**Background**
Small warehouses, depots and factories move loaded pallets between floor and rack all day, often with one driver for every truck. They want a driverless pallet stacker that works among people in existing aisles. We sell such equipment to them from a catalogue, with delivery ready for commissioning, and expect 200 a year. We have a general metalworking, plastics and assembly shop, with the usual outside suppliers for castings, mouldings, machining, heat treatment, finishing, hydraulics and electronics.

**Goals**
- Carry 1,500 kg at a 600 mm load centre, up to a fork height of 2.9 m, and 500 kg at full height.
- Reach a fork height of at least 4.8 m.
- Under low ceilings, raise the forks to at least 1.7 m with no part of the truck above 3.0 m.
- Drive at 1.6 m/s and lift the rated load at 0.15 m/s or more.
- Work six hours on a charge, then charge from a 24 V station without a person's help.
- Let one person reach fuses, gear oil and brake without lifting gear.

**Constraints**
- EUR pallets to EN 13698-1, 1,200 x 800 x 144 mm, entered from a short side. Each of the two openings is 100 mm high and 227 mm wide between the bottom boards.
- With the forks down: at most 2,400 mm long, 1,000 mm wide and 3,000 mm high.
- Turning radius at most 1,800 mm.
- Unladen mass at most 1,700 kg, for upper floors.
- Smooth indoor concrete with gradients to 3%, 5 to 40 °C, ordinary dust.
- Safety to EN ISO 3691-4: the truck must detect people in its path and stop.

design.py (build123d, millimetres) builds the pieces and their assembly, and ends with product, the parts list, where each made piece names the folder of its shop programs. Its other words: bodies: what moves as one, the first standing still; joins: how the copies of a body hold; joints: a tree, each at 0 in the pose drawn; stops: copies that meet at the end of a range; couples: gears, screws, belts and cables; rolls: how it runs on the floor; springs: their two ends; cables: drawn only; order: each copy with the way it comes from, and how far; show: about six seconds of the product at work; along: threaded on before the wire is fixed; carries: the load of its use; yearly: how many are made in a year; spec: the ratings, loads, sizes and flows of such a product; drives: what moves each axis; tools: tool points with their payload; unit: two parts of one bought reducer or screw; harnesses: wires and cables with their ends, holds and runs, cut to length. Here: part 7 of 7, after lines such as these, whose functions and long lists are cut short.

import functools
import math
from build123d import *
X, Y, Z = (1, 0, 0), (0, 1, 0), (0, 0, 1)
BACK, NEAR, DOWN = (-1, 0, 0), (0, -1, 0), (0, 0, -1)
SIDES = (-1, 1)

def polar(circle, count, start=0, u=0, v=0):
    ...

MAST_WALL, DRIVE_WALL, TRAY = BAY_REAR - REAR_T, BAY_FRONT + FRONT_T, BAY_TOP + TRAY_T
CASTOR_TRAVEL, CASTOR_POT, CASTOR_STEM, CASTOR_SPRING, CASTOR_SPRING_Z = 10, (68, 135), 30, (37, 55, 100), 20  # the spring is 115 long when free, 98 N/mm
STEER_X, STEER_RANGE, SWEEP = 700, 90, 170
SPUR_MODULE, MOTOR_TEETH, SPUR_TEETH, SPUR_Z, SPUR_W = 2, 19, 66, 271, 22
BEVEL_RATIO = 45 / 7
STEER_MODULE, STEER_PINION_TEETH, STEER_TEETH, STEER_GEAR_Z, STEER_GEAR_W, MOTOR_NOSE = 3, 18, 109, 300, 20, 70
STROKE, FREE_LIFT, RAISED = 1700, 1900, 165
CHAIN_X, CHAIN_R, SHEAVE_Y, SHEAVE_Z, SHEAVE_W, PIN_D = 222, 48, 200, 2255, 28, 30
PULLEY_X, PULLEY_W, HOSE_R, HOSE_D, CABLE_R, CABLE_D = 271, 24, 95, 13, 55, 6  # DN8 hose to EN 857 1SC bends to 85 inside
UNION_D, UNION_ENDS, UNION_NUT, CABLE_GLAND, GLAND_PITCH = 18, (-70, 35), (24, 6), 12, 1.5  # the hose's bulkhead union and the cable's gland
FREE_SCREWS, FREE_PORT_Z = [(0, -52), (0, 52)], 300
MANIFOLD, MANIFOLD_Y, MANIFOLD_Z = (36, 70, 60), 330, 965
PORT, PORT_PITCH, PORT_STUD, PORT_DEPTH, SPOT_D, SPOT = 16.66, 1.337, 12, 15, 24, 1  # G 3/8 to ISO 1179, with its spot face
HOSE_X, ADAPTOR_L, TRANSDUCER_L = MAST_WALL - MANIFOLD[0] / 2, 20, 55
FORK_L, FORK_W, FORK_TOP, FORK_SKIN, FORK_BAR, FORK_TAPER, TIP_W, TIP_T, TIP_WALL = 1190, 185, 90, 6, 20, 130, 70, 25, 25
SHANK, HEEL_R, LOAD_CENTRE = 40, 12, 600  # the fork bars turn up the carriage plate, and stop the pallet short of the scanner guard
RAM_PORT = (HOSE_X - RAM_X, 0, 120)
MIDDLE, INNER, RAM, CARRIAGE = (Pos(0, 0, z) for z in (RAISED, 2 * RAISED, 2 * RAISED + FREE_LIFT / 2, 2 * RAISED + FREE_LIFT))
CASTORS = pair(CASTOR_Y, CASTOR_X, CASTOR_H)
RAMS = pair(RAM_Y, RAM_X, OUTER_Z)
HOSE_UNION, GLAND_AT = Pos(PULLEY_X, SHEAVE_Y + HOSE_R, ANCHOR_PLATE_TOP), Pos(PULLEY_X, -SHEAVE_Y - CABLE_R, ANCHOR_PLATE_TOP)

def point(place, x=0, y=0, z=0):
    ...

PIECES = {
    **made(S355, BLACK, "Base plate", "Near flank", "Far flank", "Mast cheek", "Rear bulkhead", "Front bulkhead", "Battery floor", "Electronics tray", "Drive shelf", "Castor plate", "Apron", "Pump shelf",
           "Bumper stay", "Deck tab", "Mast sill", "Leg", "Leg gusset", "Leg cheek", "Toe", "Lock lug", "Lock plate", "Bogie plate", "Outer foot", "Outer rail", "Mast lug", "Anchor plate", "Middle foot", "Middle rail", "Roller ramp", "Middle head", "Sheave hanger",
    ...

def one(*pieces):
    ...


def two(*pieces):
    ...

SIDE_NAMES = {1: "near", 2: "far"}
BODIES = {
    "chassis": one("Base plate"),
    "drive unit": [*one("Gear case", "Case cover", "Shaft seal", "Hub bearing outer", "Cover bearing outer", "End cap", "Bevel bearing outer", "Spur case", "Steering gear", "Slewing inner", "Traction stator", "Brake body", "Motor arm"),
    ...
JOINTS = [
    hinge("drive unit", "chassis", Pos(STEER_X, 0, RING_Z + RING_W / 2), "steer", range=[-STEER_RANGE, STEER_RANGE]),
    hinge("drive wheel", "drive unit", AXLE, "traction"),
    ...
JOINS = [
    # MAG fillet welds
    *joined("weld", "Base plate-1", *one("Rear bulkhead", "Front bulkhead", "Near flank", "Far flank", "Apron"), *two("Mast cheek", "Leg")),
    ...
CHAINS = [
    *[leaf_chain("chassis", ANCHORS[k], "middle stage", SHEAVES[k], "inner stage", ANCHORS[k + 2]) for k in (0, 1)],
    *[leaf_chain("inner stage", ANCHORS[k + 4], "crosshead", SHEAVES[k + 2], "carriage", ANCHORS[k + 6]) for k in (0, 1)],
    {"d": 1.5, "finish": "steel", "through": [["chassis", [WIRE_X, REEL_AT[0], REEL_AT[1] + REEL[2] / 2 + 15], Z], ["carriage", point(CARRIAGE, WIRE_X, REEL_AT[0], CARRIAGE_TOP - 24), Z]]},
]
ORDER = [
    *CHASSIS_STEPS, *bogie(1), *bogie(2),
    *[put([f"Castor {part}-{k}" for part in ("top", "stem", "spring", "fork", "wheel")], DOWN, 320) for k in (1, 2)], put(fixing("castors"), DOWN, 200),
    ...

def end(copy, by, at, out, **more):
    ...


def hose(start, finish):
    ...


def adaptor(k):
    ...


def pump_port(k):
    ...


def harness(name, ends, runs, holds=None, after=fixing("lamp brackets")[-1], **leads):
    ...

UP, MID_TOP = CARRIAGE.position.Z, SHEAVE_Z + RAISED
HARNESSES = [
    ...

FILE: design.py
    # the fixed hoses are bowed for the 4% that they may shorten under pressure; the free-lift hose's slack is set by the nuts of its union
    harness("Near pressure hose", {"near outlet": pump_port(1), "near inlet": adaptor(1)}, [["near outlet", 785, [500, 240, 965], [460, 150, 975], [440, -250, 975], [380, -325, 965], "near inlet"]], cables=hose("near outlet", "near inlet")),

    harness("Far pressure hose", {"far outlet": pump_port(2), "far inlet": adaptor(2)}, [["far outlet", 298, [420, 350, 965], "far inlet"]], cables=hose("far outlet", "far inlet")),
    *[harness(f"Ram hose {k}", {"manifold": adaptor(k + 2), "ram": end(f"Burst valve-{k}", "fitting", point(RAMS[k - 1], *RAM_PORT), Z)}, [["manifold", 712, [HOSE_X, SIDES[k - 1] * 235, 575], "ram"]], cables=hose("manifold", "ram")) for k in (1, 2)],
    harness("Riser hose", {"riser": adaptor(5), "union": end("Hose union-1", "fitting", point(HOSE_UNION, z=UNION_ENDS[0]), DOWN)}, [["riser", 975, [HOSE_X, 205, 1480], "union"]], cables=hose("riser", "union")),
    harness("Free-lift hose", {"hose fixed": end("Hose union-1", "fitting", point(HOSE_UNION, z=UNION_ENDS[1]), Z), "feed pipe": end("Free barrel-1", "fitting", point(INNER, PULLEY_X, SHEAVE_Y - HOSE_R, FREE_PORT_Z), Z)},
            [["hose fixed", 2461, *[[PULLEY_X, y + SHEAVE_Y, z + MID_TOP] for y, z in polar(2 * HOSE_R, 8)[:5]], "feed pipe"]], cables=hose("hose fixed", "feed pipe")),
]

product = {
    "name": "Autonomous stacker forklift",
    "yearly": 200,
    "pieces": PIECES,
    "bodies": BODIES,
    "joins": JOINS,
    "joints": JOINTS,
    "stops": [
        {"joint": "mast", "at": -RAISED, "between": one("Middle foot", "Outer foot")},
        {"joint": "mast", "at": STROKE - RAISED, "between": one("Lift rod", "Lift barrel")},
        {"joint": "forks", "at": -FREE_LIFT, "between": one("Carriage cheek", "Inner foot")},
        {"joint": "forks", "at": 0, "between": one("Free rod", "Free barrel")},
        *[{"joint": f"{side} castor travel", "at": z, "between": [f"Castor stem-{k}", f"Castor top-{k}"]} for k, side in SIDE_NAMES.items() for z in (0, CASTOR_TRAVEL)],
    ],
    "springs": [{"copy": f"Castor spring-{k}", "from": ["chassis", point(CASTORS[k - 1], z=CASTOR_SPRING_Z + CASTOR_SPRING[2])], "to": [f"{side} castor stem", point(CASTORS[k - 1], z=CASTOR_SPRING_Z)]} for k, side in SIDE_NAMES.items()],
    "couples": [
        {"follows": "bevel shaft", "drive": "traction", "ratio": -BEVEL_RATIO, "between": one("Bevel pinion", "Crown wheel"), "unit": True},
        {"follows": "traction rotor", "drive": "bevel shaft", "ratio": -SPUR_TEETH / MOTOR_TEETH, "between": one("Motor pinion", "Spur wheel")},
        {"follows": "steering pinion", "drive": "steer", "ratio": -STEER_TEETH / STEER_PINION_TEETH, "between": one("Steering pinion", "Steering gear")},
        {"follows": "encoder pinion", "drive": "steer", "ratio": -STEER_TEETH / STEER_PINION_TEETH, "between": one("Encoder pinion", "Steering gear")},
        {"follows": "inner mast", "drive": "mast", "ratio": 1, "cable": True},
        {"follows": "free ram", "drive": "forks", "ratio": 0.5, "cable": True},
    ],
    "rolls": {"along": X, "driven_by": "traction", "wheels": [["traction", "Drive wheel-1"], *[[f"{side} castor wheel", f"Castor wheel-{k}"] for k, side in SIDE_NAMES.items()], *[[f"load wheel {k}", f"Load wheel-{k}"] for k in range(1, 5)]]},
    "drives": [
        {"joint": "traction", "by": one("Traction stator", "Traction rotor"), "rated": 190, "peak": 400, "speed": 800, "brake": True},  # 9.5 N m x 22.3 x 0.9; 1.6 m/s
        {"joint": "steer", "by": one("Steering motor", "Steering output"), "rated": 200, "peak": 300, "speed": 75, "brake": False},  # 242 to 1, at 15 A
        # One pump feeds all three cylinders. The forks rise first, at 105 bar, and the mast follows at 120; each is listed as an axis of its own
        # Their "brake" is the check valve, and the mast's rating is that of both its cylinders
        {"joint": "mast", "by": one("Lift barrel", "Lift rod"), "rated": 40000, "peak": 47000, "speed": 100, "brake": True},  # two 45 mm bores, at the motor's 128 bar and the relief valve's 150
        {"joint": "forks", "by": one("Free barrel", "Free rod"), "rated": 20000, "peak": 23000, "speed": 200, "brake": True},  # 63 mm bore, halved by the chains
    ],
    "tools": [{"on": "Fork top-1", "at": point(CARRIAGE, -SHANK - LOAD_CENTRE, 0, FORK_TOP), "payload_kg": 1500}],  # up to 2.9 m; the safety controller lets it fall to 500 kg at full height
    "carries": [{"on": two("Fork top"), "newtons": 14700}],
    "cables": CHAINS,
    "harnesses": HARNESSES,
    "order": ORDER,
    "show": [
        {"move": {"traction": 400}, "seconds": 1.2},
        {"move": {"mast": -RAISED}, "seconds": 0.4},
        {"move": {"forks": 200 - FREE_LIFT}, "seconds": 1.3},
        {"move": {"steer": STEER_RANGE}, "seconds": 0.5},
        {"move": {"steer": 0}, "seconds": 0.5},
        {"move": {"forks": 0}, "seconds": 1.3},
        {"move": {"mast": 800}, "seconds": 1.3},
        {"move": {"traction": 0}, "seconds": 1.2},
    ],
    "spec": {"grams": 1500000, "volts": 24, "run_hours": 6,
             "flows": [{"of": "oil", "bar": 160, "in": [MAST_WALL - PORT_DEPTH, s * MANIFOLD_Y, MANIFOLD_Z], "out": [HOSE_X, s * MANIFOLD_Y, MANIFOLD_Z + s * (MANIFOLD[2] / 2 - PORT_DEPTH)], "bore": 6} for s in SIDES]},
}
